Small hospital and veterinary laboratories run antibody tests on microplates and on microscope slides, a few dozen samples a day. By hand this ties up a technician and invites mix-ups. They need a benchtop automated liquid handler that dilutes samples, dispenses, incubates, washes and reads, controlled from a separate computer over USB.

The buyer is a specialist maker selling through dealers, whose technicians must be able to service the instrument on the bench. It is a middle-priced product: cost matters, but reliable results matter more. The maker is a small instrument builder. It can't pay for hardened moulds at this volume, and one fitter builds each instrument with hand tools.

The instrument stands in a room at 15 to 30 °C and meets spilt buffer and serum. A see-through cover keeps hands out; motion must stop when it is opened, and it must stay where it is left. Supply and waste bottles stand outside. IEC 61010-1 applies.

It must take standard microplates (127.76 x 85.48 x 14.4 mm, 8 x 12 wells at 9 mm, well floors about 6.5 mm across), slides of 76 x 26 x 1 mm, sample tubes of 13 x 75 mm, dilution tubes 8.5 mm in diameter and 30 ml bottles 30 mm in diameter.

| Target | Value |
|---|---|
| Loaded at once | 2 microplates, 16 slides, 25 sample tubes, 80 dilution tubes, 3 bottles |
| Dose | 8 to 1000 µl, within 5 % |
| Move across the deck | 2 s at most |
| Plate incubation | 37 °C |
| Left in a washed well | 5 µl at most |
| Absorbance | 450 and 630 nm |
| Width x depth | 800 x 600 mm at most |
| Height, cover open | 950 mm at most |
| Force to open the cover | 35 N at most |
| Mass | 50 kg at most |
| Mains | 230 V, 320 W |
| Volume | 150 a year |

The designer's answer:

**1. What sets the sizes**

The payload is only 1 g of liquid, so position, dose and reach set the design. The hard cases are an 8 µl dose, a well emptied to 5 µl, and two plates plus racks inside 800 mm.

**2. The plates stay still and the washer travels**

Plates could move under a fixed washer and reader. Two plates end to end are 262 mm long. With an 84 mm box they would sweep about 570 mm. Adding a 128 mm sample rack and 94 mm for frames, panels and hinges gives 792 mm before any clearance. A box that travels 301 mm over fixed plates sweeps 301 + 84 = 385 mm. I move the box. The instrument is then 701 mm wide over the hinge caps.

The plates sink into a heated nest, so their tops stand only about 2 mm above the deck. The slide tray lies in front and the racks at the left. Each rack stands over three pins, one in front and two behind, so it fits one way only.

**3. Two side frames hold every axis**

A folded chassis would put the beams' positions at the mercy of its bends. Instead, two C-shaped frames of 10 mm aluminium plate carry deck, beams and cover. Each beam end has a round pin and a diamond pin. In steel the frames would add about 1.7 dm³ x 5.15 kg/dm³ = 9 kg and take the instrument to 54 kg.

**4. One arm from the back**

A second X rail at the front would stand in the way of hands when the cover is up, and would have to be aligned with the first. I use one 15 mm rail at the back with two blocks 46 mm apart, and an arm of 8 mm plate set on edge.

- X beam, 60 x 20 mm: 20 N at mid-span gives 20 x 607³ / (48 x 69,000 x 40,000) = 0.03 mm.
- Arm, sideways at 4 m/s²: the head pushes with 2.1 N at 297 mm. Through the slotted section this gives less than 0.2 mm, which must settle before a dose.

**5. A light head**

The needles hang on a 6 mm rack driven by a 24-tooth pinion. A screw of 4 mm lead would have to turn at 3000 rpm for 200 mm/s, too fast for a small stepper. Three spring plungers press the rack into one corner of its guide. Their drag and the motor's detent hold the 0.6 N probe without power.

The needle reaches 76 mm below its holder, so the holder stays above the rim of a 75 mm tube.

| Axis | Needs | Motor gives, at half holding torque |
|---|---|---|
| X, 503 mm | 2 kg x 4 m/s² = 8 N, plus drag | 0.9 N m / 6.37 mm / 2 = 70 N |
| Y, 233 mm | 0.53 kg x 4 m/s² = 2.1 N, plus drag | 0.3 N m / 6.37 mm / 2 = 23.5 N |
| Z, 124 mm | 0.6 N, plus drag | 0.15 N m / 6 mm / 2 = 12.5 N |
| Syringe, 61 mm | 5 bar x 16.7 mm² = 8 N, plus seal drag | about 150 N |
| Scan, 301 mm | 1 kg x 1 m/s² = 1 N, plus drag | 23.5 N |
| Washer lift, 31 mm | under 5 N | about 45 N |

Moving masses are estimates. The margins are wide because the steppers run without encoders.

**6. The dose**

A syringe on the head would save tubing, but its motor and valve add about 330 g to a head of about 0.5 kg. It sits on the right side, where it can be seen and changed. But there it is outside the cover, where a bare plunger could close on a fingertip with the motor's peak of about 240 N. So a clear guard, held by four screws, shuts in the syringe and its plunger. No gap round it is wider than 1.5 mm. Drawn right back, the plunger's screw ends 148 - 39 = 109 mm above the bench, 1 mm above the guard's floor, and 7 mm stay free between the guard and the bottle coupling below.

With a 4.61 mm bore, 1000 µl takes 60 mm. A full motor step on the 2 mm screw is 0.01 mm, or 0.17 µl, so 8 µl is 48 steps. The nut is of the anti-backlash kind. At 40 mm/s the liquid leaves the 0.5 mm tip at 668 / 0.196 = 3.4 m/s, enough to throw a drop off. A dose of 8 µl is only 0.48 mm of stroke, so the drive must reach that speed within about 0.24 mm, which is to be tested.

**7. Emptying a well to 5 µl**

A well's floor is about 33 mm², so each 0.1 mm of height leaves 3.3 µl. A comb set to a fixed height would have to be right within 0.15 mm over both plates. Mine floats on two pins, and its eight long needles rest on the wells' floors under 0.4 N. The eight filling needles end 5 mm higher. Washing with the single pipetting needle would mean 192 visits a cycle; the comb needs 24.

**8. Reading through the plate**

A 12 mm thick C-frame reaches over and under the plates. Each of eight channels has a 450 and a 630 nm LED below, and a filter and photodiode above. The nest has a 3.2 mm light hole under each well. An air blank is taken through holes beside the nest.

**9. Water apart from mains**

Pumps, valves and syringe sit at the right, behind a partition. The supply and mains terminals are shut in sheet covers that no hose enters. A drip tray under the trough, the cups and their hoses drains through the pan. The cover switch and the stop button are in series with the coils of two relays, so either cuts motors and pumps while the logic stays on.

**10. The cover**

The 1.4 kg pane alone turns the cover with 1.4 x 9.81 x 0.36 = 5 N m; the whole cover is estimated at 9 N m at most, about 20° open. Two clock springs give 6.8 N m when it is shut and 6.2 N m there, and two friction pivots hold 9 N m. Opening takes (9 + 9 - 6.2) / 0.384 m = 31 N at the handle with nominal friction. It takes 35 N if the pivots hold 10.6 N m, so their tolerance must be settled with the supplier. Gas struts would need room in the chamber's side windows.

**Making 150 a year**

- Sheet panels, guards and covers: laser-cut and mostly folded. Long flanges run on to close the corners.
- Frames, deck and arm plates: laser-cut plate, drilled in jigs. The pin holes in frames and deck are reamed.
- Carriages, nest and reader frame: milled from plate, mostly in two set-ups.
- Hood and cover shells: vacuum-formed from 3.2 mm ABS over simple tools, with about 3° of draft on their sides. The syringe's guard is formed the same way from 2 mm clear acrylic.
- Belt clamps and light baffles: printed in nylon powder, which gives belt teeth and cells without tools.
- Needles: cut from drawn 316 tube. Those of the pipettor are to be coated with PTFE against carry-over; the coating isn't in the model yet.
- Bought: motors, rails, belts, syringe, pumps, valves, sensors, optics, supply and hinges.

**Assembly and service**

1. Build the scan beam with the reader, and the right frame with pumps and syringe.
2. Pin both beams between the frames, then screw the wired pan underneath.
3. Fit deck and nest, back wall, controller and washer.
4. Fit the arm, then the head, and tension the belts.
5. Lay cables and tubes. Energy chains carry the X and scan loops; the head's loop hangs free.
6. Close the panels, screw the guard over the syringe, then fit the hood, the cover's arm plates and springs, the racks and slide tray, and last the pane with its shells. The springs arrive wound and pinned.

The controller is reached by taking off the rear panel, the syringe by taking off its guard. A needle is released by one set screw, and its ferrule sets the height again; the sampling needle's sensing wire must be soldered anew.

**Check against the brief**

- Load: met. All 192 wells, 25 sample tubes, 80 dilution tubes and 3 bottles lie within the needle's travel. So do the 16 slides, except for the outer 22 mm of the front row; whether samples must go there is still to be asked of the buyer. If they must, the Y travel has to grow by 22 mm and the cover's front has to move forward. The seats are 128.3 x 86 mm for plates and 77 x 27 mm for slides, the racks' holes 13.3, 9 and 30.5 mm.
- Dose: range met by stroke and step; 5 % and clean release at 8 µl to be tested.
- Move across: met by calculation, 503 / 400 + 0.1 = 1.4 s, before settling.
- 37 °C: the 40 W heater warms the 0.6 kg nest by 22 K, from a 15 °C room, in about 300 s, losses aside. Holding 37 °C evenly in the wells is to be tested.
- 5 µl left: to be tested.
- 450 and 630 nm: both provided; accuracy to be tested.
- Width x depth: met, 710 x just under 500 mm, with the tube that loops out beside the syringe. The syringe's guard ends 343 mm from the middle, inside the hub caps' 351 mm, and adds nothing.
- Height open: met, about 855 mm.
- Opening force: 31 N by estimate; to be tested.
- Cover: opening it cuts the drives. Where it is left, at most 9 - 6.2 = 2.8 N m turns it, against 9 N m of friction. Both to be tested.
- Mass: met by estimate, 45 kg.
- Mains: met. The 8 A fuse limits the 24 V side to 192 W, which leaves 320 - 192 = 128 W for the supply's own losses.
- USB and outside bottles: a socket and four bottle couplings are provided; the control software isn't written into the model and has to be developed.
- IEC 61010-1: the syringe's plunger is shut in, with no gap over 1.5 mm; the rest, and carry-over, to be tested. Cost: not costed.

Weak spots that stay open:

- Plates incubate under sealing film, which someone must put on and take off. If the buyer doesn't allow this handwork, the instrument needs lids and a device to move them.
- Over the deck only the controller limits the last 13 mm of the needle's stroke. If one needle alone takes the motor's peak of 20 N it bends, since it buckles at about 14 N. The Z motor's current must be lowered until its peak stays below that.
- The comb must stay up in the leftmost 28 mm of the scan, where it lies beyond the last column of wells; the control software must lock the lift there.
- The filters are fixed, so other colours need another reader.
- Acrylic panes and the syringe's guard must not be wiped with alcohol. The buyer must name the disinfectant; if it is alcohol, the panes and the guard need another plastic.

design.py (build123d, millimetres) builds the pieces and their assembly, and ends with product, the parts list, where each made piece names the folder of its shop programs. Its other words: bodies: what moves as one, the first standing still; joins: how the copies of a body hold; joints: a tree, each at 0 in the pose drawn; holds_by: the pair that keeps a setting, or hand, or load; stops: copies that meet at the end of a range; couples: gears, screws, belts and cables; cables: drawn only; order: each copy with the way it comes from, and how far; show: about six seconds of the product at work; yearly: how many are made in a year; spec: the ratings, loads, sizes and flows of such a product; drives: what moves each axis; tools: tool points with their payload; unit: two parts of one bought reducer or screw. Part 1 of 5:

FILE: design.py
"""Benchtop ELISA and immunofluorescence processor: XYZ pipettor, dilutor, travelling washer and reader."""
import functools
import math

from build123d import *


# ---------------------------------------------------------------- cabinet
HALF, DEPTH = 320, 470                       # half the width, and the depth
FLOOR, PAN_TOP, DECK, BAND, EAVES = 20, 52, 118, 412, 494.5
WALL_Y, WALL_TOP = 310, 410                  # back wall of the chamber
PAN_T, PANEL_T, PANE_T, DECK_T, FRAME_T, SEAM, CORNER_GAP = 2, 1.5, 5, 5, 10, 0.3, 0.25
PANEL_X = HALF - PANEL_T                     # inner face of the side panels
FRAME_OUT = PANEL_X - PANE_T
FRAME_IN = FRAME_OUT - FRAME_T
FRAME_X = FRAME_OUT - FRAME_T / 2
FRAME_FRONT, FRAME_BACK, FRAME_TOP = 7, DEPTH - 2 * PANEL_T, 480
PAN_IN, DECK_UNDER, TOWER_Y = FLOOR + PAN_T, DECK - DECK_T, WALL_Y + PANEL_T
LINTEL, LINTEL_TIP = 420, 430                # underside of the frames' upper arms, top of their tips
RETURN, WINDOW_R = 24, 16                    # front panel's returns; corner of the side window
SIDE_PANE_Y, SIDE_PANE_Z = (17, 326), (100, 478)
FOOT_X, FOOT_D, FOOT_H, BAR_W, BAR_HALF = 278, 32, 12, 30, 296
BAR_Y = (17, DEPTH - 17)
POST_X, POST_Y, POST_D, POST_TOP, POST_CAP_D, SPIGOT_D = 307, 13, 10, 400, 13, 5
LAMP_X, LAMP_Z, BUTTON = (-282, -252, -222), 63, (270, 77)
USB, USB_PLATE = (54, 72), ((30, 100), (32, 108))
INLET, INLET_PLATE, INLET_CUT = (144, 73), ((106, 205), (36, 108)), (48, 32)
INLET_WINDOW, INLET_EARTH = ((118, 189), (56, 90)), (180, 73)
RECESS = ((352, 437), (62, 104))
COUPLING_Z = 83
COUPLING_AT = [(362.5 + 16 * k, COUPLING_Z + 8 * (-1) ** k) for k in range(5)]  # system liquid, wash, drain, aspirate, float switches
PUMP_Y, PUMP_Z, PUMP_D, PUMP_EARS = (352, 406), 338, 38, 24
ASPIRATOR_AT, ASPIRATOR_HOLES = (281, 399), 12
PARTITION_X, FAN, FAN_HOLES = 215, (-170, 250), 71.5
SUPPLY_AT, SUPPLY_SIZE, SUPPLY_Z, EARTH = (0, 88), (215, 115, 30), PAN_IN + 6, (190, 115)
SUPPLY_HOLES, SUPPLY_SIDE_Z, GUARD_X, GUARD_TOP, GUARD_WAY = (150, 50), 12.5, (-116, 136), 91, (77, 70)
GUARD_Y = (SUPPLY_AT[1] - SUPPLY_SIZE[1] / 2 - PANEL_T, SUPPLY_AT[1] + SUPPLY_SIZE[1] / 2 + PANEL_T)
MAINS_Y, MAINS_TAB = (100, 170), 120         # the cover over the inlet and its wires, and its tab on the guard
FRONT_BOND, SIDE_BOND, REAR_BOND = (250, 70), (292, 215), (-230, 400)  # studs on the pan from which the panels are earthed
BONDS = {"front": (180, 95), "right": (255, 80), "left": (415, 100), "rear": (-250, 90), "wall": (-230, 135)}  # their studs, flush under the paint
CONTROLLER_AT, CONTROLLER_SIZE, STANDOFF_H, BOARD_T = (-20, 225), (240, 160), 8, 1.6
CHAMBER_LAMP_Y, LAMP_WAY_Y, PILLAR = (40, 260), 319, (143, 60)
LAMP_BAY, LAMP_ACCESS = (16, 25), (6, 50)    # over the lamp's threads: width and depth of the notch for the chuck, and of the hole for the tap
SWITCH_Y, SWITCH_Z, SWITCH_PLUNGER = (2, 46), (90, 112), (FRAME_IN - 5, 4)  # under the deck, below the pane's lower edge
SWITCH_HEAD_D, SWITCH_HEAD_T = 8, 2          # the pane comes in on a slant, so the plunger has a head that reaches its outer face
DRY_WAY, WET_WAY, LOW_WAY, HIGH_WAY = (-268, 62), (265, 62), (345, 130), (390, 290)  # holes in the scan beam and the partition
PLUGS = {                                    # on the controller
    "supply": (98, -66), "usb": (80, -68), "button": (66, -68), "indicators": (52, -68), "heater": (34, -68), "scan motor": (18, -68), "reader": (-28, -68),
    "scan home": (-62, -68), "x motor": (96, 68), "x home": (80, 68), "lamp": (67, 68), "fan": (56, 68), "y motor": (41, 68), "y home": (24, 68),
    "head": (-22, 68), "cover": (-60, 68), "syringe motor": (-110, 54), "syringe home": (-110, 38), "syringe valve": (-110, 25), "wash pump": (-110, 14),
    "waste pump": (-110, 3), "wash valve": (-110, -8), "waste valve": (-110, -19), "floats": (-110, -40), "aspirator": (-110, -54)}

# ---------------------------------------------------------------- hood and visor
HOOD_WALL, SHELL_WALL, BAR_WALL, DRAFT, GLUE_GAP = 3.2, 3.2, 3.2, 3, 0.1
TAPE_T = 0.5                                 # foam tape holds the long pieces of ABS, which grow more than the metal under them
VISOR_TAPE, VISOR_TAPE_PITCH, BAR_RIM_Z = (200, 3), 215, (461.8, 416.3, 461.8)  # strips under the lip and under the bar's lower rim, from left to right
HOOD_RIM, HOOD_FRONT, HOOD_SEAT = 495, 11, 502
LEDGE = HOOD_SEAT + HOOD_WALL
HOOD_RISE, HOOD_CROWN, HOOD_SHOULDER, HOOD_HEEL = 36, (270, 551), (432, 535), 444
FIELD_Z, FIELD_FRONT, FIELD_BACK, FIELD_SLOPE = 516, (268, 0), (222, 255), 35
PIVOT, HUB_R, CAP_D, CAP_T, CAP_R = (364, 466), 61, 86, 3.5, 3
ARM_X, ARM_SEAT, HUB_SEAT, ARM_PLATE_X, ARM_PLATE_T = 322.5, 341, 344, 323, 6
ARM_OUT, HUB_OUT = ARM_SEAT + SHELL_WALL, HUB_SEAT + SHELL_WALL
VISOR_TOP, NOSE, CHIN, BELLY, KEEL = 503, -26, (-18, 464), (100, 429), (220, 419)
BAND_T, LIP_T, BAR_FOOT, SEAL_H = 3, 3, 460, 4
BAND_TOP = VISOR_TOP - LIP_T - TAPE_T
TONGUE_HALF, TONGUE_TOP, TONGUE_FOOT = 110, (-23, 495), (-14, 416)
VISOR_SWING, STOP_R, STOP_ANGLE, STOP_D = 85, 40, -135, 8
PIVOT_D, PIVOT_BOLTS, PIVOT_BARREL, SPRING_D, SPRING_EARS = 44, 16, 22, 52, 31
SEAL_FREE, PANE_HOLE_D = 5.5, 4              # the foam is squeezed by 27 %; the acrylic may grow round its screws
PANE_HALF, SEAL_HALF = 316, 293              # the front pane shuts between the side bands with 2.5 mm a side
STRIP_HALF, STRIP_Z, STRIP_T, BUSH_D = 298, (458, 498), 2, 7  # the strip behind the front pane, and the spacers that the pane hangs on

# ---------------------------------------------------------------- deck
BEARER_SIDE, BEARER_Y = 12, (90, 290)        # the bars inside the frames that the deck is screwed to
TROUGH = ((-123, 238), (168, 288))
NEST_X, NEST_Y, NEST_Z, NEST_FLOOR = (-140, 149), (148, 263), (101, 110.5), 106
PLATEN, PLATEN_H, LIGHT_D, SEAT_WALL, SEAT_LEAD = (108, 72), 0.8, 3.2, 1, 30  # the heated floor under the wells; the seat's upright wall, and its lead-in in degrees
PLATE_Y, PLATE_X, PLATE_SEAT = 217, (-52, 82), (128.3, 86)  # ANSI/SLAS 1-2004 microplate
WELL_PITCH = 9                               # ANSI/SLAS 4-2004
ROWS = [PLATE_Y + (k - 3.5) * WELL_PITCH for k in range(8)]
COLUMNS = [x + (k - 5.5) * WELL_PITCH for x in PLATE_X for k in range(12)]
PRIME_X, PRIME_FOOT, PRIME_WELL = (150, 252), 104, ((151.5, 178), (179, 255), 108)  # the priming trough beside the nest
TRAY_X, TRAY_Y, TRAY_T, SLIDE_PITCH, SLIDE_SEAT = (-136, 232), (7, 167), 8, 42, (27, 77)  # ISO 8037 slide, 26 x 76
PEG_X = [-114 + k * SLIDE_PITCH for k in range(9)]
CLIP_X = [-97 + k * SLIDE_PITCH for k in range(8)]
PEG_Y, STUD_Y, CLIP_Y, PEG_H, STUD_H, CLIP_T, PEG_SPIGOT, PEG_DEPTH = 148, 100, 33, 16, 4, 6, 5, 7
SLIDES = [(x - SLIDE_PITCH / 2, 47.5) for x in CLIP_X] + [(x + SLIDE_PITCH / 2, 126.5) for x in PEG_X[:-1]]
NOTCH, SUMP, TIPPING_WELL, SEAT_DEPTH = (18, 13, 5.5), (20, 45, 4), (10, 4), 1.5  # under each slide: width, length, depth
BAY_X, BAY_Y, BAY_W = (SLIDES[9][0], SLIDES[12][0]), 152, 22  # a finger's room in front of each microplate
DILUTION_RACK = dict(at=(-233, 84), size=(106, 132), d=9, pitch=11, count=(8, 10), shift=0, bottles=[])
SAMPLE_RACK = dict(at=(-220, 210), size=(128, 104), d=13.3, pitch=17, count=(5, 5), shift=-17,  # sample tubes 13 x 75
                   bottles=[(44, y) for y in (-32, 0, 32)])  # reagent bottles of 30 ml
RACK_BASE_T, RACK_T, RACK_GAP, BOTTLE_D = 5, 1.5, 14, 30.5
CUPS, CUP_D, CUP_H, CUP_SPIGOT = [(-160, 95), (-160, 130)], 15, 16, 12  # waste, rinse
CUP_WELL, CUP_WELL_Z, CUP_BARB_Z, CUP_WEIR = 6.5, 101, 88, 4
BASIN, BASIN_H, BASIN_WALL, BASIN_FLOOR = ((-174, -146), (78, 147)), 10, 2.5, DECK + 4
CUP_GROOVE, CUP_CLIP_T = (10, 1.25), 1.2     # DIN 6799
CORNER_BLOCK = ((-313, -293), (284, WALL_Y), (DECK, 158))
DRIP_TRAY = [(-182, 76), (-124, 76), (-124, 149), (128, 149), (128, 172), (280, 172), (280, 283), (-182, 283)]  # under the cups, the trough and the hoses
DRIP_Z, DRIP_WALL, DRAIN, DRAIN_D = (PAN_IN + TAPE_T, 34), 1.7, (-168, 265), 10
TRAY_TAPE, TRAY_TAPE_AT, TRAY_TAPE_PITCH = (19, 80), (50, 225), 190

# ---------------------------------------------------------------- standard faces
PITCH = {2: 0.4, 3: 0.5, 4: 0.7, 5: 0.8, 6: 1, 8: 1.25}
CLEAR = {3: 3.4, 4: 4.5, 5: 5.5, 6: 6.6}
NEMA = {14: dict(side=35, holes=26, pilot=22, shaft=5, tapped=3.5), 17: dict(side=42, holes=31, pilot=22, shaft=5, tapped=4.5),
        23: dict(side=56, holes=47.14, pilot=38.1, shaft=6.35)}
MGN = {9: dict(high=6.5, pitch=20, sunk=3.5, top=10, wide=20, across=15, under=2, tapped=3), 12: dict(high=8, pitch=25, sunk=4.5, top=13, wide=27, across=20, under=3, tapped=3.5),
       15: dict(high=10, pitch=40, sunk=4.5, top=16, wide=32, across=25, under=4, tapped=4)}
BLOCKS = {"9C": (9, 28.9, 10), "12H": (12, 45.4, 20), "12C": (12, 34.7, 15), "15C": (15, 42.1, 20)}  # size, length, holes along
PULLEY_TEETH, PULLEY_R, BELT_T, BELT_LEAD = 20, 6.11, 0.8, 40  # GT2, 2 mm pitch
CLAMP_T, CLAMP_DROP, CLAMP_HOLES = {9: 11.3, 6: 8.3}, 12.5, 6  # by the belt's width; the clamp's screws lie so far under the pulleys' line
CLAMP_HALF, CLAMP_BACK, KEEPER_T = 12, CLAMP_DROP - PULLEY_R - BELT_T, 1
CLAMP_SPAN = (-4.5, CLAMP_BACK + 4.5)
SENSOR_HOLES, FLAG_HOLES, FLAG_T, STOP_PIN_D, BUFFER_H = 9.5, 4, 1, 6, 8
FLAG_REACH, X_FLAG_REACH = 11, 15            # from a flag's screws to its tip, which runs just over the floor of the sensor's slot
WASHER_T, TAG_T, NUT_HOLES, NUT_FLANGE, NUT_D = 1, 1.2, 8, (12, 22, 3.5), 8  # DIN 7980 lock washer, earth tag, flanged lead nut
PLAIN_T = 0.5                                # ISO 7092 washer
TIE_R, TIE_REACH, TIE_TAB = 6, 10, 1.5       # cable clip
PLATE_T, BEAM_T, SPACER_H, DOWEL_FIT = 6, 8, 4, 0.03
DIAMOND_LAND, DIAMOND_FLANK, DIAMOND_NECK = 0.8, 30, (3, 1)  # of a diamond pin: width of its two lands, its flanks' angle, and the grinding relief under its head
INSERT_D, INSERT_L = 4, 4                    # heat-set insert M3
NEEDLE_WALL = 0.2
FINE, THIN_NUT = {5: 0.5, 8: 1, 10: 1}, 2.5  # pitch of barrel sensors, panel sockets and the drain; ISO 4035 M5 x 0.5
PORT = (6.35, 0.907)                         # 1/4-28 UNF flat-bottom fluid port

# ---------------------------------------------------------------- X axis
X_AT = -7
X_BEAM_Y, X_BEAM_Z, X_RAIL_Y, X_RAIL, X_BLOCKS = (344, 404), (381, 401), 360, 600, 23
X_RANGE = tuple(s * (FRAME_IN - BUFFER_H - X_BLOCKS - BLOCKS["15C"][1] / 2) - X_AT for s in (-1, 1))
X_PLATE_Z = X_BEAM_Z[1] + MGN[15]["top"]
X_PLATE_TOP = X_PLATE_Z + BEAM_T
X_PLATE_HALF, X_PLATE_Y = 48, (318, 383)
X_BELT_Z = X_PLATE_Z + BEAM_T / 2 + CLAMP_DROP
X_BELT_Y, X_MOTOR_X, X_IDLER_X, X_FLAG = 389.5, -274, 283, -23
X_CLAMP_AT = 2.5                             # right of the carriage's middle, clear of the pulley while the left buffer gives
X_MOTOR_Y = X_BEAM_Y[1] + PLATE_T
LOOP_TRAY_X, LOOP_TRAY_Z, LOOP_Y = (-240, 45), 330, 329

# ---------------------------------------------------------------- Y axis, about the X carriage's middle
ARM_FACE, ARM_Y, ARM_TOP, ARM_HEEL = 16, (22, X_PLATE_Y[1]), 495, (322, 462)
Y_RAIL, Y_RAIL_Z, Y_BELT_Z, Y_BELT_X, Y_IDLER_Y, Y_MOTOR_Y, Y_MOTOR_X = 295, 452, 484, 8, 32, 346, -10
Y_SENSOR_Z, LOOP_WAY, LOOP_WAY_D = 431, (35.5, LOOP_Y), 18

# ---------------------------------------------------------------- head and probe, about the head's middle and the needle
HEAD_AT, Y_RANGE, Z_RANGE = (-32, 154), (-123, 110), (-100, 24)
HEAD_HALF, HEAD_Y, HEAD_FOOT, COVER_TOP, COVER_T = 22, (-13, 44), 330, (470, 428), 1
HEAD_PLATE_Y, HEAD_PLATE_TOP, Y_BLOCK = 10, 492, 32
MODULE, PINION_TEETH, PINION_AT, RACK_SIDE = 0.5, 24, (2.5, 350), 6
RACK_X = PINION_AT[0] + MODULE * PINION_TEETH / 2 - MODULE + RACK_SIDE / 2
RACK_Z, RACK_TEETH = (286, 476), range(-18, 68)
RACK_LAND = (RACK_X - 1.5, 1.6, 303.5)       # the rebate behind the teeth on which the rack runs: its face, its front and its lower end
GUIDE_TOP, GUIDE_PLAY, GUIDE_CAP_T = 369, 0.12, 6
HOLDER_X, HOLDER_Y, HOLDER_Z, HOLDER_STEP = (-5, 17), (-7, 7), (281, HEAD_FOOT - Z_RANGE[1]), (6, 291)
TIP, NEEDLE_TOP, FEED_X, SUCTION_X, PROBE_D = 205, 295, 3, -0.3, 1.5
TIP_D, TIP_WALL, TIP_OUT, TIP_IN, FERRULE_D, FERRULE_H = 1, 0.25, 10, 4, 2.5, 8
COVER_HOLE = (17, 339)
COVER_SCREW_LOW, COVER_SCREW_HIGH = 376, (420, 408)  # the upper ones, right and left; the left one passes under the frame's arm and the lamp
LOOP_NOTCH_Z = (384, 410)
LEVEL_AT, LEVEL_SIZE, LEVEL_HOLES, HEAD_WAY = (-8, 413), (26, 70), 30, 476
LEVEL_PLUGS = {"harness": (0, 21), "z motor": (0, 13.5), "z home": (-5, 6), "needle": (5, -22)}

# ---------------------------------------------------------------- reader and washer, about the box's middle
SCAN_AT, SCAN_RANGE, LIFT_RANGE = 171, (-281, 20), (-30, 1)
BOX_HALF, BOX_Y, BOX_TOP, BOX_CHIN, BOX_FOOT = 42, (168, 298), 202, 139, 122
SCAN_FACE, SCAN_RAIL, SCAN_RAIL_Z, SCAN_BELT_Z, SCAN_SENSOR_Z = 303, 370, 50, 82, 29
SCAN_MOTOR_X, SCAN_IDLER_X, SCAN_BLOCK = -205, 222, -22
SCAN_PLATE_Y = SCAN_FACE - MGN[12]["top"] - PLATE_T
READER_X, READER_T, READER_Y, SPINE_Y = 6, 12, 171, 265
LOWER_JAW, UPPER_JAW, SPINE_Z = (84, 98), (139, 153), (38, 166.5)
SOURCE, COLLECTOR = dict(d=6, deep=11.5, stop=1.2), dict(d=8, deep=12.7, stop=7)  # lens, depth of its seat, and the aperture beyond it
LENS_T, FILTER_T, FOIL_T, PINHOLE_D, BAFFLE, BAFFLE_CELL = 3, 2, 0.5, 0.5, (11, 90, 4), (8, 6)
EMITTER_Z, DETECTOR_Z = LOWER_JAW[0] - 2 * FOIL_T - BAFFLE[2], UPPER_JAW[1] + BAFFLE[2]
WINDOW_X, WINDOW_T = (-2, 37), 1
SHELF_X, SHELF_Y, SHELF_Z, SHELF_FLANGE = (-155, 200), (172, 262), 45, (110, 70)  # under the scan loop; its flange's half width and top
OPTICS_SIZE, OPTICS_X, OPTICS_HOLES, READER_WAY = (36, 92), 17, 41, 22
OPTICS_PLUGS = {"harness": (13, -24), "lift motor": (13, 4), "lift home": (13, 17), "detector": (13, 34)}
LIFT_AT, LIFT_LEAD, LIFT_EYE, LIFT_PLATE_Z = (-21, 278), 4, (-5, 255), (165, 171)
LIFT_FACE, LIFT_RAIL, LIFT_RAIL_AT, LIFT_BLOCK_Z = READER_X - READER_T / 2, 60, (275.5, 128), 142
SLIDER_X, SLIDER_Y, SLIDER_Z, SLIDER_LEG = (-35, LIFT_FACE - MGN[9]["top"]), (174, 291), (151, 156), 5.5
MANIFOLD_X, MANIFOLD_SPAN, MANIFOLD_Y, MANIFOLD_Z, LID_T = -20, (-38, -12), (178, 256), (SLIDER_Z[1], 168), 5
CHAMBER_ROW, CHAMBER_W, CHAMBER_Z, STANDPIPE = 3, 4.4, 161.5, 4  # the suction needles stand so far over the chamber's floor
NOZZLE_D, NOZZLE_ROW, NOZZLE_TIP, FILL_TIP, BARB_Y = 1.2, 1.6, 138.5, 143.5, (220, 235)
OUTLET_D, OUTLET_Z, FLOAT_PIN_D, FLOAT_PIN_H = 3, (CHAMBER_Z + 1, CHAMBER_Z + 21), 4, 30
LID_TOP = MANIFOLD_Z[1] + LID_T
FLOAT_RANGE = (0, SLIDER_Z[1] + FLOAT_PIN_H - LID_TOP)

# ---------------------------------------------------------------- dilutor
DILUTOR_Y, DILUTOR_Z, DILUTOR_WINDOW = (332, 436), (137, 312), ((342, 426), (139.5, 309))
DILUTOR_FACE = FRAME_OUT + PLATE_T
SYRINGE_X, SYRINGE_Y, VALVE_Z, VALVE_OUT, BARREL = 333, 360, (259, 291), 343, 70
STROKE, DRAWN, SYRINGE_BORE = 61, 22, 4.61   # 1 ml over 60 mm, and 1 mm to the stop
PLUNGER_Z, FINGER_T, FINGER_H, FINGER_END = 225 - DRAWN, 6, 16, 3  # middle of the carriage; what is left of the slot at each stop
KNOB_Z = VALVE_Z[0] - BARREL - DRAWN - 9
DILUTOR_RAIL, DILUTOR_RAIL_Y, DILUTOR_SCREW, DILUTOR_LEAD, DILUTOR_SHELF = 100, 379, (288, 402), 2, 248
NUT_BLOCK_X, NUT_BLOCK_Y, NUT_BLOCK_H = (278.5, FRAME_OUT - MGN[12]["top"]), (354, 415), 26
TUBE_HOLES, TUBE_HOLE_D = [(SYRINGE_Y, 305), (380, 298)], 5
SYRINGE_GUARD_Z, SYRINGE_GUARD_HALF, SYRINGE_GUARD_T = (105, VALVE_Z[0] - 1), (10, 19), 2   # from under the drawn plunger to the valve; half widths of its box and its flange

UP, DOWN, LEFT, RIGHT, FRONT, BACK = (0, 0, 1), (0, 0, -1), (-1, 0, 0), (1, 0, 0), (0, -1, 0), (0, 1, 0)
HERE, ARM, HEAD, READER = Location(), Pos(X_AT, 0, 0), Pos(*HEAD_AT, 0), Pos(SCAN_AT, 0, 0)
ORIGIN = {"frame": HERE, "visor": HERE, "plunger": HERE, "arm": ARM, "head": HEAD, "probe": HEAD, "reader": READER, "washer": READER, "comb": READER}
LOW, HIGH = (Align.CENTER, Align.CENTER, Align.MIN), (Align.CENTER, Align.CENTER, Align.MAX)
CUT = Mode.SUBTRACT


# ================================================================ helpers
def mid(span):
    return (span[0] + span[1]) / 2


def about(middle, half):
    return middle - half, middle + half


def square(u, v, side, other=None):
    return [(a, b) for a in about(u, side / 2) for b in about(v, (other or side) / 2)]


def polar(centre, radius, angle):
    return centre[0] + radius * math.cos(math.radians(angle)), centre[1] + radius * math.sin(math.radians(angle))


def against(way):
    return tuple(-w for w in way)


def at_x(x):
    """Sketch in (y, z); extrudes to the right."""
    return Plane.YZ.offset(x)


def at_y(y):
    """Sketch in (x, z); extrudes to the front."""
    return Plane.XZ.offset(-y)


def at_z(z):
    return Plane.XY.offset(z)


def place(at, z, x=None):
    return Plane(origin=at, z_dir=z, x_dir=x or (UP if z[0] else RIGHT)).location


def rect(u, v, radius=0, mode=Mode.ADD):
    with Locations((mid(u), mid(v))):
        if radius:
            RectangleRounded(abs(u[1] - u[0]), abs(v[1] - v[0]), radius, mode=mode)
        else:
            Rectangle(abs(u[1] - u[0]), abs(v[1] - v[0]), mode=mode)


def discs(spots, d, mode=CUT):
    with Locations(*spots):
        Circle(d / 2, mode=mode)


def slots(spots, length, width, angle=0):
    with Locations(*spots):
        SlotOverall(length, width, rotation=angle, mode=CUT)


def round_off(sketch, radius, *corners):
    fillet([min(sketch.vertices(), key=lambda v: math.dist((v.X, v.Y), c)) for c in corners], radius)


def block(x, y, z, mode=Mode.ADD):
    with Locations((mid(x), mid(y), mid(z))):
        Box(abs(x[1] - x[0]), abs(y[1] - y[0]), abs(z[1] - z[0]), mode=mode)


def rods(spots, way, d, length, mode=Mode.ADD):
    with Locations(*[place(spot, way) for spot in spots]):
        Cylinder(d / 2, length, align=LOW, mode=mode)


def lead_in(mouths, way, d, size=0.5):
    """Chamfers the mouths of bores that run that way."""
    with Locations(*[place(mouth, way) for mouth in mouths]):
        Cone(d / 2 + size, d / 2, size, align=LOW, mode=CUT)


def barrel(d, z, mode=Mode.ADD):
    rods([(0, 0, z[0])], UP, d, z[1] - z[0], mode)


def turned(*profile):
    """Revolves an outline of (radius, z) about z."""
    with BuildSketch(Plane.XZ) as outline:
        Polygon(*profile, align=None)
    revolve(outline.sketch, Axis.Z)


def folded(plane, outside, t):
    """Section of a sheet that bends to the left at each corner of its outside line, inside radius t."""
    line = [Vector(p) for p in outside]
    normals = [Vector(-(b - a).Y, (b - a).X).normalized() for a, b in zip(line, line[1:])]
    inside = [p + (normals[max(k - 1, 0)] + normals[min(k, len(normals) - 1)]) * (t if 0 < k < len(normals) else t / 2) for k, p in enumerate(line)]
    with BuildSketch(plane) as section:
        Polygon(*line, *inside[::-1], align=None)
        round_off(section, 2 * t, *outside[1:-1])
        round_off(section, t, *[(p.X, p.Y) for p in inside[1:-1]])
    return section.sketch


def rail_holes(size, length):
    count = (length - 20) // MGN[size]["pitch"] + 1
    return [(k - (count - 1) / 2) * MGN[size]["pitch"] for k in range(count)]


def rail_screws(size, length):
    holes = rail_holes(size, length)
    return holes[:-1:2] + holes[-1:]


class Pattern:
    """Like fasteners on one body: where each bears, and the way its shank points."""
    every = []

    def __init__(self, piece, way, spots, on="frame", mirrored=False):
        self.piece, self.on, self.axes = piece, on, [(tuple(spot), way) for spot in spots]
        if mirrored:
            self.axes += [((-s[0], *s[1:]), (-w[0], *w[1:])) for s, w in self.axes]
        first = sum(len(p.axes) for p in Pattern.every if p.piece == piece) + 1
        self.names = [f"{piece}-{first + k}" for k in range(len(self.axes))]
        self.d, self.length = map(float, piece.split()[-1].lstrip("M").split("x")) if "x" in piece.split()[-1] else (0, 0)
        Pattern.every.append(self)

    def places(self, further=0):
        return [place(Vector(spot) + Vector(way) * further, against(way)) for spot, way in self.axes]

    def threaded_on(self, piece, further):
        """A spacer or nut on each of these, so far along the shank."""
        spot, way = self.axes[0]
        alike = [Vector(s) + Vector(w) * further for s, w in self.axes if w == way]
        return Pattern(piece, way, alike, self.on, len(alike) < len(self.axes))

    def on_level(self, z):
        return [(*spot[:2], z) for spot, _ in self.axes]

    @staticmethod
    def of(piece):
        return [ORIGIN[p.on] * at for p in Pattern.every if p.piece == piece for at in p.places()]


def holes(pattern, d, depth=None, start=0):
    with Locations(*pattern.places(start)):
        Cylinder(d / 2, depth or pattern.length, align=HIGH, mode=CUT)


def drill_point_at(spots, way, d):
    with Locations(*[place(spot, against(way)) for spot in spots]):
        Cone(0, d / 2, d / 2 / math.tan(math.radians(59)), align=HIGH, mode=CUT)


def drill_point(pattern, d, depth):
    for spot, way in pattern.axes:
        drill_point_at([Vector(spot) + Vector(way) * depth], way, d)


def clearance(*patterns):
    for p in patterns:
        holes(p, CLEAR[p.d])
        if p.piece.startswith("Flat"):                    # ISO 10642 countersink
            with Locations(*p.places(-1)):
                Cone(p.d * 0.12, p.d * 1.12 + 1, p.d + 1, align=HIGH, mode=CUT)


def tapped_through(*patterns):
    for p in patterns:
        holes(p, p.d, p.length + 5)


def tapped_blind(*patterns):
    for p in patterns:
        pitch = PITCH[p.d]
        holes(p, p.d, p.length + 2 * pitch)
        holes(p, p.d - pitch, p.length + 4 * pitch)
        drill_point(p, p.d - pitch, p.length + 4 * pitch)


def reamed_blind(*patterns):
    for p in patterns:
        holes(p, p.d - DOWEL_FIT, p.length + 2)
        drill_point(p, p.d - DOWEL_FIT, p.length + 2)


# Set screws, idler screws, the fan's nuts and screws on moving bodies that have no lock washer are set with threadlocker. It cracks acrylic and doesn't hold in acetal,
# so screws that go into or through a plastic have a nylon patch instead. So have all screws of the sizes that clamp sheet, whose grip is too short to keep its preload.
FEET = Pattern("Foot M6x7", UP, [(FOOT_X, y, FOOT_H) for y in BAR_Y], mirrored=True)
BAR_SCREWS = Pattern("Cap screw M4x10", DOWN, [(x, y, PAN_IN) for x in (-230, 0, 230) for y in BAR_Y])
PAN_SCREWS = Pattern("Cap screw M5x12", UP, [(FRAME_X, y, FLOOR) for y in (70, 235, 400)], mirrored=True)
SUPPLY_SCREWS = Pattern("Button screw M4x12", UP, [(x, y, FLOOR) for x, y in square(*SUPPLY_AT, *SUPPLY_HOLES)])
SUPPLY_SPACERS = SUPPLY_SCREWS.threaded_on("Supply spacer", PAN_T)
GUARD_SCREWS = Pattern("Button screw M4x6", FRONT, [(x, GUARD_Y[1], SUPPLY_Z + SUPPLY_SIDE_Z) for x in about(SUPPLY_AT[0], SUPPLY_HOLES[0] / 2)])
MAINS_SCREWS = Pattern("Button screw M3x6", DOWN, [(MAINS_TAB + 7, y, GUARD_TOP + PANEL_T) for y in (110, 134)])
SCAN_SHELF_SCREWS = Pattern("Button screw M3x6", FRONT, [(x, GUARD_Y[1] + PANEL_T, SHELF_FLANGE[1] - 6) for x in (-95, 0, 95)])
MAINS_NUTS, SCAN_SHELF_NUTS = (s.threaded_on("Clinch nut M3", 2 * PANEL_T) for s in (MAINS_SCREWS, SCAN_SHELF_SCREWS))
ASPIRATOR_SCREWS = Pattern("Button screw M3x8", UP, [(x, ASPIRATOR_AT[1], FLOOR) for x in about(ASPIRATOR_AT[0], ASPIRATOR_HOLES)])
RIGHT_EARTH = Pattern("Button screw M4x8", RIGHT, [(FRAME_IN - TAG_T, 92, 42)])
LEFT_EARTH = Pattern("Button screw M4x8", LEFT, [(TAG_T - FRAME_IN, 370, 42)])
DECK_EARTH = Pattern("Button screw M4x6", UP, [(275, 88, DECK_UNDER - TAG_T)])
RIGHT_TAG, LEFT_TAG, DECK_TAG = (s.threaded_on("Earth tag", 0) for s in (RIGHT_EARTH, LEFT_EARTH, DECK_EARTH))
PILLAR_FEET = Pattern("Button screw M4x10", UP, [(*PILLAR, FLOOR)], mirrored=True)
PILLAR_HEADS = Pattern("Flat screw M4x12", DOWN, [(*PILLAR, DECK)], mirrored=True)
PARTITION_FEET = Pattern("Button screw M4x8", UP, [(PARTITION_X - 12, y, FLOOR) for y in (335, 410)])
PARTITION_NUTS = PARTITION_FEET.threaded_on("Clinch nut M4", PAN_T + PANEL_T)
PARTITION_HEADS = Pattern("Button screw M4x8", UP, [(PARTITION_X - 12, y, X_BEAM_Z[0] - PANEL_T) for y in (372, 394)])
SELECTORS = [(PARTITION_X + PANEL_T, y, 200) for y in (365, 415)]
SELECTOR_SCREWS = Pattern("Button screw M3x8", RIGHT, [(PARTITION_X, y + side, z) for _, y, z in SELECTORS for side in (-8, 8)])
X_BEAM_SCREWS = Pattern("Flat screw M5x20", LEFT, [(FRAME_OUT, y, mid(X_BEAM_Z)) for y in about(mid(X_BEAM_Y), 22)], mirrored=True)
BEAM_PINS = ("Dowel 4x16", "Diamond pin 4x16")   # at each end of a beam one places it, and the other only keeps it from turning
X_BEAM_PINS = [Pattern(pin, LEFT, [(FRAME_IN + 8, y, mid(X_BEAM_Z))], mirrored=True) for pin, y in zip(BEAM_PINS, about(mid(X_BEAM_Y), 7))]
SCAN_BEAM_SCREWS = Pattern("Flat screw M4x20", LEFT, [(FRAME_OUT, SCAN_FACE + BEAM_T / 2, z) for z in (40, 88)], mirrored=True)
SCAN_BEAM_PINS = [Pattern(pin, LEFT, [(FRAME_IN + 8, SCAN_FACE + BEAM_T / 2, z)], mirrored=True) for pin, z in zip(BEAM_PINS, (52, 76))]
BEARER_SCREWS = Pattern("Cap screw M4x20", RIGHT, [(FRAME_IN - BEARER_SIDE, y, DECK_UNDER - BEARER_SIDE / 2) for y in about(mid(BEARER_Y), 50)], mirrored=True)
DECK_SCREWS = Pattern("Flat screw M3x12", DOWN, [(FRAME_IN - BEARER_SIDE / 2, y, DECK) for y in (BEARER_Y[0] + 10, mid(BEARER_Y), BEARER_Y[1] - 10)]
                      + [(110, SCAN_FACE + BEAM_T / 2, DECK)], mirrored=True)
NEST_SCREWS = Pattern("Flat screw M3x16", DOWN, [(x, y, DECK) for x, y in ((-132, 153), (-132, 250), (13, 153), (140, 153))])
NEST_SPACERS = NEST_SCREWS.threaded_on("Nest spacer", DECK_T)
NEST_DOWELS = Pattern("Dowel 4x16", DOWN, [(x, 155, DECK) for x in (-100, 120)])
PRIME_SCREWS = Pattern("Flat screw M3x12", DOWN, [(x, y, DECK) for x, y in ((165, 156), (245, 156), (245, 250))])
TRAY_PINS = Pattern("Dowel 4x8", DOWN, [(x, 70, DECK + 3) for x in (CLIP_X[0], CLIP_X[-1])])
DILUTION_PINS, SAMPLE_PINS = (               # one in front and two behind, so that a rack goes on one way only
    Pattern("Dowel 4x8", DOWN, [(r["at"][0] + x, r["at"][1] + side * (r["size"][1] / 2 - 7), DECK + 3) for x, side in ((0, -1), (-20, 1), (20, 1))]) for r in (DILUTION_RACK, SAMPLE_RACK))
RACK_TOP = DECK + RACK_BASE_T + 2 * (RACK_GAP + RACK_T)
DILUTION_SCREWS, SAMPLE_SCREWS = (Pattern("Cap screw M3x35", DOWN, [(x, y, RACK_TOP) for x, y in square(*r["at"], r["size"][0] - 11, r["size"][1] - 11)])
                                  for r in (DILUTION_RACK, SAMPLE_RACK))
DILUTION_SPACERS, SAMPLE_SPACERS = ([s.threaded_on("Rack spacer", z) for z in (2 * RACK_T + RACK_GAP, RACK_T)] for s in (DILUTION_SCREWS, SAMPLE_SCREWS))
CLIP_SCREWS = Pattern("Flat screw M3x16", UP, [(x, CLIP_Y, DECK) for x in CLIP_X])
POST_SCREWS = Pattern("Cap screw M3x35", DOWN, [(POST_X, POST_Y, LINTEL_TIP)], mirrored=True)
WALL_SCREWS = Pattern("Button screw M3x8", BACK, [(FRAME_X, WALL_Y, z) for z in (175, 285, 400)], mirrored=True)
CORNER_SCREWS = Pattern("Button screw M3x10", FRONT, [(CORNER_BLOCK[0][1] - 5, TOWER_Y, z) for z in about(mid(CORNER_BLOCK[2]), 10)])
CONTROLLER_HOLES = [(x, y) for x in (-114, 0, 114) for y in (-74, 74)] + [(-110, -28.5), (-98, 36)]
CONTROLLER_SCREWS = Pattern("Button screw M3x6", FRONT, [(CONTROLLER_AT[0] - x, WALL_Y + STANDOFF_H + BOARD_T, CONTROLLER_AT[1] + z) for x, z in CONTROLLER_HOLES])
STANDOFFS = CONTROLLER_SCREWS.threaded_on("Standoff M3x8", BOARD_T)
LOOP_TRAY_SCREWS = Pattern("Button screw M3x6", FRONT, [(x, WALL_Y + STANDOFF_H + PANEL_T, LOOP_TRAY_Z + 15) for x in (-200, 0)])
LOOP_TRAY_STANDOFFS = LOOP_TRAY_SCREWS.threaded_on("Standoff M3x8", PANEL_T)
FRONT_SCREWS = Pattern("Button screw M3x12", LEFT, [(HALF, 13, z) for z in (63, 104)], mirrored=True)
FRONT_SPACERS = FRONT_SCREWS.threaded_on("Panel spacer", PANEL_T)
SIDE_SCREWS = Pattern("Button screw M3x12", LEFT, [(HALF, y, z) for y, z in ((220, 107), (319, 380))], mirrored=True)
SIDE_BAND_SCREWS = Pattern("Button screw M3x12", LEFT, [(HALF, y, 468) for y in (60, 170, 280)], mirrored=True)
REAR_SCREWS = Pattern("Button screw M4x12", FRONT, [(FRAME_X, DEPTH, z) for z in (80, 260, 440)], mirrored=True)
FAN_SCREWS = Pattern("Button screw M4x30", FRONT, [(x, DEPTH, z) for x, z in square(*FAN, FAN_HOLES)])
FAN_NUTS = FAN_SCREWS.threaded_on("Nut M4", PANEL_T + 25)
USB_PLATE_SCREWS = Pattern("Button screw M3x6", LEFT, [(HALF + PANEL_T, y, z) for y, z in ((37, 94), (93, 60))])
INLET_PLATE_SCREWS = Pattern("Button screw M3x6", LEFT, [(HALF + PANEL_T, y, z) for y, z in ((112, 94), (198, 60))])
PLATE_NUTS = [s.threaded_on("Clinch nut M3", 2 * PANEL_T) for s in (USB_PLATE_SCREWS, INLET_PLATE_SCREWS)]
COUPLING_SCREWS = Pattern("Button screw M3x8", RIGHT, [(FRAME_IN - PANEL_T, y, z) for y, z in square(mid(RECESS[0]), COUPLING_Z, 99, 34)])
COUPLINGS = Pattern("Bottle coupling", LEFT, [(FRAME_IN, *at) for at in COUPLING_AT[:-1]])
COUPLING_NUTS = Pattern("Thin nut M8", LEFT, [(FRAME_IN - PANEL_T, *at) for at in COUPLING_AT])
PUMP_SCREWS = Pattern("Cap screw M3x10", RIGHT, [(FRAME_IN - 3, y, z) for y in PUMP_Y for z in about(PUMP_Z, PUMP_EARS)])
LAMP_SCREWS = Pattern("Button screw M3x8", UP, [(-FRAME_X, y, LINTEL - 2) for y in CHAMBER_LAMP_Y])
SWITCH_SCREWS = Pattern("Cap screw M3x16", RIGHT, [(FRAME_IN - 10, y, SWITCH_Z[0] + 7) for y in (20, 38)])
HOOD_SCREWS = Pattern("Button screw M4x10", DOWN, [(FRAME_X - 0.5, y, LEDGE) for y in (26, 456)], mirrored=True)
HOOD_PILLARS = HOOD_SCREWS.threaded_on("Hood pillar M4x8", LEDGE - FRAME_TOP)
STOP_PINS = Pattern("Dowel 8x24", LEFT, [(FRAME_IN + 25, *polar(PIVOT, STOP_R, STOP_ANGLE))], mirrored=True)
PIVOT_SCREWS = Pattern("Cap screw M4x14", RIGHT, [(FRAME_IN, *polar(PIVOT, PIVOT_BOLTS, a)) for a in (0, 120, 240)], mirrored=True)
ARM_PLATE_SCREWS = Pattern("Button screw M4x10", LEFT, [(ARM_PLATE_X + ARM_PLATE_T, *polar(PIVOT, PIVOT_BOLTS, a)) for a in (0, 120, 240)], "visor", True)
SPRING_SCREWS = Pattern("Cap screw M4x10", LEFT, [(ARM_PLATE_X + ARM_PLATE_T + 5, PIVOT[0], z) for z in about(PIVOT[1], SPRING_EARS)], "visor", True)
BAND_SCREWS = Pattern("Button screw M3x10", BACK, [(ARM_PLATE_X + ARM_PLATE_T / 2, -BAND_T, z) for z in (474, 491)], "visor", True)
PANE_SCREWS = Pattern("Button screw M3x10", FRONT, [(x, PANE_T + STRIP_T, z) for x in (-280, -140, 0, 140, 280) for z in about(mid(STRIP_Z) + 1, 11)], "visor")
PANE_SPACERS = PANE_SCREWS.threaded_on("Panel spacer", STRIP_T)
CAP_SCREWS = Pattern("Flat screw M3x12", LEFT, [(HUB_OUT + CAP_T, *polar(PIVOT, 30, a)) for a in (-20, 160)], "visor", True)
CAP_PILLARS = CAP_SCREWS.threaded_on("Hub pillar M3x6", HUB_OUT + CAP_T - ARM_PLATE_X - ARM_PLATE_T)
NOSE_SCREWS = Pattern("Button screw M3x8", LEFT, [(ARM_OUT, 6, 482.5)], "visor", True)
NOSE_PILLARS = NOSE_SCREWS.threaded_on("Nose pillar M3x6", ARM_OUT - ARM_PLATE_X - ARM_PLATE_T)

X_HOME = (X_AT + X_RANGE[0] + X_FLAG, X_PLATE_Y[1] + FLAG_T / 2, X_BEAM_Z[1])
X_RAIL_SCREWS = Pattern("Cap screw M3x12", DOWN, [(x, X_RAIL_Y, X_BEAM_Z[1] + 5.5) for x in rail_screws(15, X_RAIL)])
X_RAIL_PINS = Pattern("Dowel 4x8", DOWN, [(x, X_RAIL_Y - 9.5, X_BEAM_Z[1] + 3) for x in about(0, 250)])   # each long rail is pushed against two pins
X_BUFFERS = Pattern("Buffer M3x6", LEFT, [(-FRAME_IN, X_RAIL_Y + 12, X_BEAM_Z[1] + 10)], mirrored=True)
X_SENSOR_SCREWS = Pattern("Button screw M3x8", DOWN, [(x, X_HOME[1], X_HOME[2] + 2.5) for x in about(X_HOME[0], SENSOR_HOLES)])
X_MOTOR_PLATE_SCREWS = Pattern("Cap screw M4x14", FRONT, [(x, X_MOTOR_Y, mid(X_BEAM_Z)) for x in about(X_MOTOR_X + 6, 15)])
X_IDLER_PLATE_SCREWS = Pattern("Cap screw M4x14", FRONT, [(x, X_MOTOR_Y, mid(X_BEAM_Z)) for x in about(X_IDLER_X - 12, 12)])
X_MOTOR_SCREWS = Pattern("Cap screw M4x12", FRONT, [(x, X_MOTOR_Y + 5, z) for x, z in square(X_MOTOR_X, X_BELT_Z, NEMA[23]["holes"])])
X_IDLER_SCREW = Pattern("Cap screw M4x30", BACK, [(X_IDLER_X, X_PLATE_Y[1], X_BELT_Z)])
X_BLOCK_SCREWS = Pattern("Cap screw M3x12", DOWN, [(x, y, X_PLATE_TOP + WASHER_T) for u in about(0, X_BLOCKS) for x, y in square(u, X_RAIL_Y, 20, 25)], "arm")
X_CLAMP_SCREWS = Pattern("Button screw M3x20", FRONT, [(x, X_PLATE_Y[1] + CLAMP_T[9] + KEEPER_T, X_BELT_Z - CLAMP_DROP) for x in about(X_CLAMP_AT, CLAMP_HOLES)], "arm")
X_FLAG_SCREWS = Pattern("Button screw M3x6", FRONT, [(x, X_PLATE_Y[1] + FLAG_T, X_BELT_Z - CLAMP_DROP) for x in about(X_FLAG, FLAG_HOLES)], "arm")
ARM_SCREWS = Pattern("Flat screw M4x16", UP, [(ARM_FACE + BEAM_T / 2, y, X_PLATE_Z) for y in (326, 354, 366)], "arm")
ARM_DOWELS = Pattern("Dowel 4x12", UP, [(ARM_FACE + BEAM_T / 2, y, X_PLATE_TOP - 6) for y in (337, 377)], "arm")
Y_BRACKET_SCREWS = Pattern("Flat screw M3x16", UP, [(Y_MOTOR_X + PLATE_T / 2, y, X_PLATE_Z) for y in about(Y_MOTOR_Y, 16)], "arm")

Y_RAIL_Y = HEAD_AT[1] + Y_BLOCK + mid(Y_RANGE)
Y_ENDS = [HEAD_AT[1] + Y_BLOCK + Y_RANGE[k] + s * (BLOCKS["12H"][1] + STOP_PIN_D) / 2 for k, s in enumerate((-1, 1))]
Y_HOME = (ARM_FACE, HEAD_AT[1] + Y_BLOCK + Y_RANGE[1], Y_SENSOR_Z)
Y_PLATE_FOOT = Y_SENSOR_Z + FLAG_T / 2
Y_RAIL_SCREWS = Pattern("Cap screw M3x10", RIGHT, [(ARM_FACE - 3.5, Y_RAIL_Y + y, Y_RAIL_Z) for y in rail_screws(12, Y_RAIL)], "arm")
Y_RAIL_PINS = Pattern("Dowel 4x8", RIGHT, [(ARM_FACE - 2.5, y, Y_RAIL_Z - 8) for y in about(Y_RAIL_Y, 120)], "arm")
Y_BUFFERS = Pattern("Stop pin M4x6", RIGHT, [(ARM_FACE, y, Y_RAIL_Z - 9.5) for y in Y_ENDS], "arm")
Y_SENSOR_SCREWS = Pattern("Button screw M3x8", RIGHT, [(ARM_FACE - 2.5, y, Y_SENSOR_Z) for y in about(Y_HOME[1], SENSOR_HOLES)], "arm")
Y_MOTOR_SCREWS = Pattern("Button screw M3x10", LEFT, [(Y_MOTOR_X + PLATE_T, y, z) for y, z in square(Y_MOTOR_Y, Y_BELT_Z, NEMA[17]["holes"])], "arm")
Y_IDLER_SCREW = Pattern("Cap screw M4x20", RIGHT, [(ARM_FACE - MGN[12]["top"], Y_IDLER_Y, Y_BELT_Z)], "arm")
Y_BLOCK_SCREWS = Pattern("Cap screw M3x10", RIGHT, [(HEAD_HALF - WASHER_T, y, z) for y, z in square(Y_BLOCK, Y_RAIL_Z, 20)], "head")
Y_CLAMP_SCREWS = Pattern("Button screw M3x16", LEFT, [(HEAD_HALF + PLATE_T + CLAMP_T[6] + KEEPER_T, y, Y_BELT_Z - CLAMP_DROP) for y in about(Y_BLOCK, CLAMP_HOLES)], "head")
Y_FLAG_SCREWS = Pattern("Button screw M3x6", UP, [(HEAD_HALF + PLATE_T / 2, y, Y_PLATE_FOOT - FLAG_T) for y in about(Y_BLOCK, FLAG_HOLES)], "head")
HEAD_PLATE_SCREWS = Pattern("Flat screw M3x12", LEFT, [(HEAD_HALF + PLATE_T, HEAD_PLATE_Y + PLATE_T / 2, z) for z in (438, 476)], "head")
Z_MOTOR_SCREWS = Pattern("Flat screw M3x8", BACK, [(x, HEAD_PLATE_Y + 1, z) for x, z in square(*PINION_AT, NEMA[14]["holes"])], "head")   # sunk 1 mm
RACK_BRAKE = Pattern("Spring plunger M3x7", BACK, [(RACK_X, -RACK_SIDE / 2 - 7, PINION_AT[1] - 7)], "head")
RACK_PLUNGERS = Pattern("Spring plunger M3x7", LEFT, [(RACK_X + RACK_SIDE / 2 + 7, 1.2, z) for z in (HEAD_FOOT + 5, GUIDE_TOP - 5)], "head")
GUIDE_SCREWS = Pattern("Button screw M3x25", BACK, [(x, -RACK_SIDE / 2 - GUIDE_PLAY / 2 - GUIDE_CAP_T - PLAIN_T, z) for x, z in ((-17.5, 343), (-17.5, 357), (18, 350))], "head")
GUIDE_WASHERS = GUIDE_SCREWS.threaded_on("Plain washer M3", 0)
HEAD_COVER_SCREWS = [Pattern("Button screw M3x6", (-s, 0, 0), [(s * (HEAD_HALF + COVER_T), HEAD_PLATE_Y + PLATE_T / 2, z) for z in (COVER_SCREW_LOW, high)], "head")
                     for s, high in zip((1, -1), COVER_SCREW_HIGH)]
LEVEL_SCREWS = Pattern("Button screw M3x10", BACK, [(LEVEL_AT[0], HEAD_PLATE_Y - SPACER_H - BOARD_T, z) for z in about(LEVEL_AT[1], LEVEL_HOLES)], "head")
LEVEL_SPACERS = LEVEL_SCREWS.threaded_on("Short spacer", BOARD_T)
Z_EYE = Pattern("Barrel sensor M5x20", FRONT, [(RACK_X, HEAD_PLATE_Y + 15, 486)], "head")
Z_EYE_NUTS = [Z_EYE.threaded_on("Thin nut M5", further) for further in (15 - PLATE_T, 15 + THIN_NUT)]
RACK_STOP = Pattern("Cap screw M3x4", LEFT, [(RACK_X + RACK_SIDE / 2, -0.4, GUIDE_TOP - Z_RANGE[0] + 2.75)], "probe")
HOLDER_SCREWS = Pattern("Button screw M3x10", BACK, [(RACK_X, HOLDER_Y[0], z) for z in (291, 300)], "probe")
FEED_SCREW = Pattern("Set screw M3x6", BACK, [(FEED_X, -FERRULE_D / 2 - 6, HOLDER_Z[0] + FERRULE_H / 2)], "probe")
SUCTION_SCREW = Pattern("Set screw M3x6", FRONT, [(SUCTION_X, FERRULE_D / 2 + 6, HOLDER_Z[0] + FERRULE_H / 2)], "probe")
INSERT_SEAT = HOLDER_Y[1] - FERRULE_D / 2    # depth of the inserts' holes, down to the ferrules
INSERTS = [s.threaded_on("Insert M3x4", s.length - INSERT_SEAT) for s in (FEED_SCREW, SUCTION_SCREW)]
FERRULES = Pattern("Needle ferrule", UP, [(x, 0, HOLDER_Z[0]) for x in (FEED_X, SUCTION_X)], "probe")

SCAN_RAIL_X = SCAN_AT + SCAN_BLOCK + mid(SCAN_RANGE)
SCAN_ENDS = [SCAN_AT + SCAN_BLOCK + SCAN_RANGE[k] + s * (BLOCKS["12H"][1] + STOP_PIN_D) / 2 for k, s in enumerate((-1, 1))]

SCAN_HOME = (SCAN_AT + SCAN_BLOCK + SCAN_RANGE[1], SCAN_FACE, SCAN_SENSOR_Z)
SCAN_PLATE_FOOT = SCAN_SENSOR_Z + FLAG_T / 2
SCAN_RAIL_SCREWS = Pattern("Cap screw M3x10", BACK, [(SCAN_RAIL_X + x, SCAN_FACE - 3.5, SCAN_RAIL_Z) for x in rail_screws(12, SCAN_RAIL)])
SCAN_RAIL_PINS = Pattern("Dowel 4x8", BACK, [(x, SCAN_FACE - 2.5, SCAN_RAIL_Z - 8) for x in about(SCAN_RAIL_X, 150)])
SCAN_BUFFERS = Pattern("Stop pin M4x6", BACK, [(x, SCAN_FACE, SCAN_RAIL_Z + 9.5) for x in SCAN_ENDS])
SCAN_SENSOR_SCREWS = Pattern("Button screw M3x8", BACK, [(x, SCAN_FACE - 2.5, SCAN_SENSOR_Z) for x in about(SCAN_HOME[0], SENSOR_HOLES)])
SCAN_MOTOR_SCREWS = Pattern("Button screw M3x12", BACK, [(x, SCAN_FACE, z) for x, z in square(SCAN_MOTOR_X, SCAN_BELT_Z, NEMA[17]["holes"])])
SCAN_IDLER_SCREW = Pattern("Cap screw M4x20", BACK, [(SCAN_IDLER_X, SCAN_FACE - MGN[12]["top"], SCAN_BELT_Z)])
SCAN_BLOCK_SCREWS = Pattern("Cap screw M3x10", BACK, [(x, SCAN_PLATE_Y - WASHER_T, z) for x, z in square(SCAN_BLOCK, SCAN_RAIL_Z, 20)], "reader")
X_WASHERS, Y_WASHERS, SCAN_WASHERS = (s.threaded_on("Lock washer M3", 0) for s in (X_BLOCK_SCREWS, Y_BLOCK_SCREWS, SCAN_BLOCK_SCREWS))
SCAN_CLAMP_SCREWS = Pattern("Button screw M3x16", FRONT, [(x, SCAN_PLATE_Y + PLATE_T + CLAMP_T[6] + KEEPER_T, SCAN_BELT_Z - CLAMP_DROP) for x in about(SCAN_BLOCK, CLAMP_HOLES)], "reader")
SCAN_FLAG_SCREWS = Pattern("Button screw M3x6", UP, [(x, SCAN_PLATE_Y + PLATE_T / 2, SCAN_PLATE_FOOT - FLAG_T) for x in about(SCAN_BLOCK, FLAG_HOLES)], "reader")
SPINE_SCREWS = Pattern("Flat screw M4x16", FRONT, [(READER_X, SCAN_PLATE_Y + PLATE_T, z) for z in (45, 73)], "reader")
EMITTER_SCREWS = Pattern("Button screw M3x12", UP, [(READER_X, y, EMITTER_Z - BOARD_T) for y in about(PLATE_Y, OPTICS_HOLES)], "reader")
DETECTOR_SCREWS = Pattern("Button screw M3x12", DOWN, [(READER_X, y, DETECTOR_Z + BOARD_T) for y in about(PLATE_Y, OPTICS_HOLES)], "reader")
SOURCE_LENSES = Pattern("Source lens", UP, [(READER_X, y, LOWER_JAW[0] + SOURCE["deep"] - LENS_T) for y in ROWS], "reader")
FILTERS = Pattern("Band filter", DOWN, [(READER_X, y, UPPER_JAW[1] - COLLECTOR["deep"] + FILTER_T) for y in ROWS], "reader")
COLLECTORS = FILTERS.threaded_on("Collector lens", -LENS_T)
LIFT_RAIL_SCREWS = Pattern("Cap screw M3x8", RIGHT, [(LIFT_FACE - 3, LIFT_RAIL_AT[0], LIFT_RAIL_AT[1] + z) for z in rail_screws(9, LIFT_RAIL)], "reader")
LIFT_STOP = Pattern("Stop pin M4x6", RIGHT, [(LIFT_FACE, LIFT_RAIL_AT[0], LIFT_BLOCK_Z + LIFT_RANGE[0] - (BLOCKS["9C"][1] + STOP_PIN_D) / 2)], "reader")
LIFT_BUFFER = Pattern("Buffer M3x6", UP, [(LIFT_AT[0], 262, LIFT_PLATE_Z[0])], "reader")
LIFT_PLATE_SCREWS = Pattern("Cap screw M3x12", DOWN, [(READER_X, y, LIFT_PLATE_Z[1]) for y in (270, 279)], "reader")
LIFT_MOTOR_SCREWS = Pattern("Flat screw M3x8", UP, [(x, y, LIFT_PLATE_Z[0] + 1) for x, y in square(*LIFT_AT, NEMA[14]["holes"])], "reader")   # sunk 1 mm
LIFT_SENSOR = Pattern("Barrel sensor M5x20", DOWN, [(*LIFT_EYE, LIFT_PLATE_Z[0] + 13)], "reader")
LIFT_SENSOR_NUTS = [LIFT_SENSOR.threaded_on("Thin nut M5", further) for further in (13 - PLATE_T, 13 + THIN_NUT)]
BOX_SCREWS = Pattern("Button screw M3x6", LEFT, [(BOX_HALF, y, mid(LIFT_PLATE_Z)) for y in about(LIFT_AT[1], 6)], "reader", True)
LIFT_BLOCK_SCREWS = Pattern("Cap screw M3x8", RIGHT, [(SLIDER_X[1] - SLIDER_LEG, y, z) for y, z in square(LIFT_RAIL_AT[0], LIFT_BLOCK_Z, MGN[9]["across"], BLOCKS["9C"][2])], "washer")
LIFT_NUT_SCREWS = Pattern("Button screw M3x8", DOWN, [(LIFT_AT[0], y, SLIDER_Z[1] + NUT_FLANGE[2]) for y in about(LIFT_AT[1], NUT_HOLES)], "washer")
FLOAT_PINS = Pattern("Float pin M3x5", DOWN, [(MANIFOLD_SPAN[0] + 2 * FLOAT_PIN_D, y, SLIDER_Z[1]) for y in about(PLATE_Y, 27)], "washer")
FILL_PORT, OUTLET_PORT = zip(about(MANIFOLD_X, CHAMBER_ROW), BARB_Y)
FILL_BARB = Pattern("Hose barb M3x6", DOWN, [(*FILL_PORT, LID_TOP)], "comb")
CLEANING_PLUGS = Pattern("Cleaning plug M3x5", BACK, [(x, MANIFOLD_Y[0], CHAMBER_Z + 3) for x in about(MANIFOLD_X, CHAMBER_ROW)], "comb")
FILLERS = Pattern("Fill needle", DOWN, [(MANIFOLD_X - NOZZLE_ROW, y, CHAMBER_Z) for y in ROWS], "comb")
NOZZLES = Pattern("Wash needle", DOWN, [(MANIFOLD_X + NOZZLE_ROW, y, CHAMBER_Z + STANDPIPE) for y in ROWS], "comb")

DILUTOR_RAIL_Z = PLUNGER_Z + DRAWN - STROKE / 2
DILUTOR_HOME = (FRAME_OUT, NUT_BLOCK_Y[1] + FLAG_T / 2, PLUNGER_Z + DRAWN)
DILUTOR_SCREWS = Pattern("Flat screw M3x12", LEFT, [(DILUTOR_FACE, y, z) for y in (337, 431) for z in (152, 297)])
DILUTOR_RAIL_SCREWS = Pattern("Cap screw M3x8", RIGHT, [(FRAME_OUT - 3.5, DILUTOR_RAIL_Y, DILUTOR_RAIL_Z + z) for z in rail_screws(12, DILUTOR_RAIL)])
DILUTOR_STOPS = Pattern("Stop pin M4x6", RIGHT, [(FRAME_OUT, DILUTOR_RAIL_Y - 9.5, z) for z in about(DILUTOR_RAIL_Z, (STROKE + BLOCKS["12C"][1] + STOP_PIN_D) / 2)])
DILUTOR_SENSOR_SCREWS = Pattern("Button screw M3x8", RIGHT, [(FRAME_OUT - 2.5, DILUTOR_HOME[1], z) for z in about(DILUTOR_HOME[2], SENSOR_HOLES)])
SHELF_SCREWS = Pattern("Flat screw M3x12", LEFT, [(DILUTOR_FACE, y, DILUTOR_SHELF + PLATE_T / 2) for y in about(DILUTOR_SCREW[1], 8)])
DILUTOR_MOTOR_SCREWS = Pattern("Button screw M3x10", UP, [(x, y, DILUTOR_SHELF) for x, y in square(*DILUTOR_SCREW, NEMA[17]["holes"])])
VALVE_SCREWS = Pattern("Cap screw M3x12", RIGHT, [(FRAME_OUT, y, VALVE_Z[0] + 5) for y in about(SYRINGE_Y, 10)])
NUT_BLOCK_SCREWS = Pattern("Cap screw M3x25", RIGHT, [(NUT_BLOCK_X[0], y, z) for y, z in square(DILUTOR_RAIL_Y, PLUNGER_Z, 20, 15)], "plunger")
FINGER_SCREWS = Pattern("Cap screw M3x30", RIGHT, [(NUT_BLOCK_X[0], SYRINGE_Y, z) for z in about(PLUNGER_Z, 4)], "plunger")
DILUTOR_FLAG_SCREWS = Pattern("Button screw M3x6", FRONT, [(NUT_BLOCK_X[1] - 3, NUT_BLOCK_Y[1] + FLAG_T, z) for z in about(PLUNGER_Z, FLAG_HOLES)], "plunger")
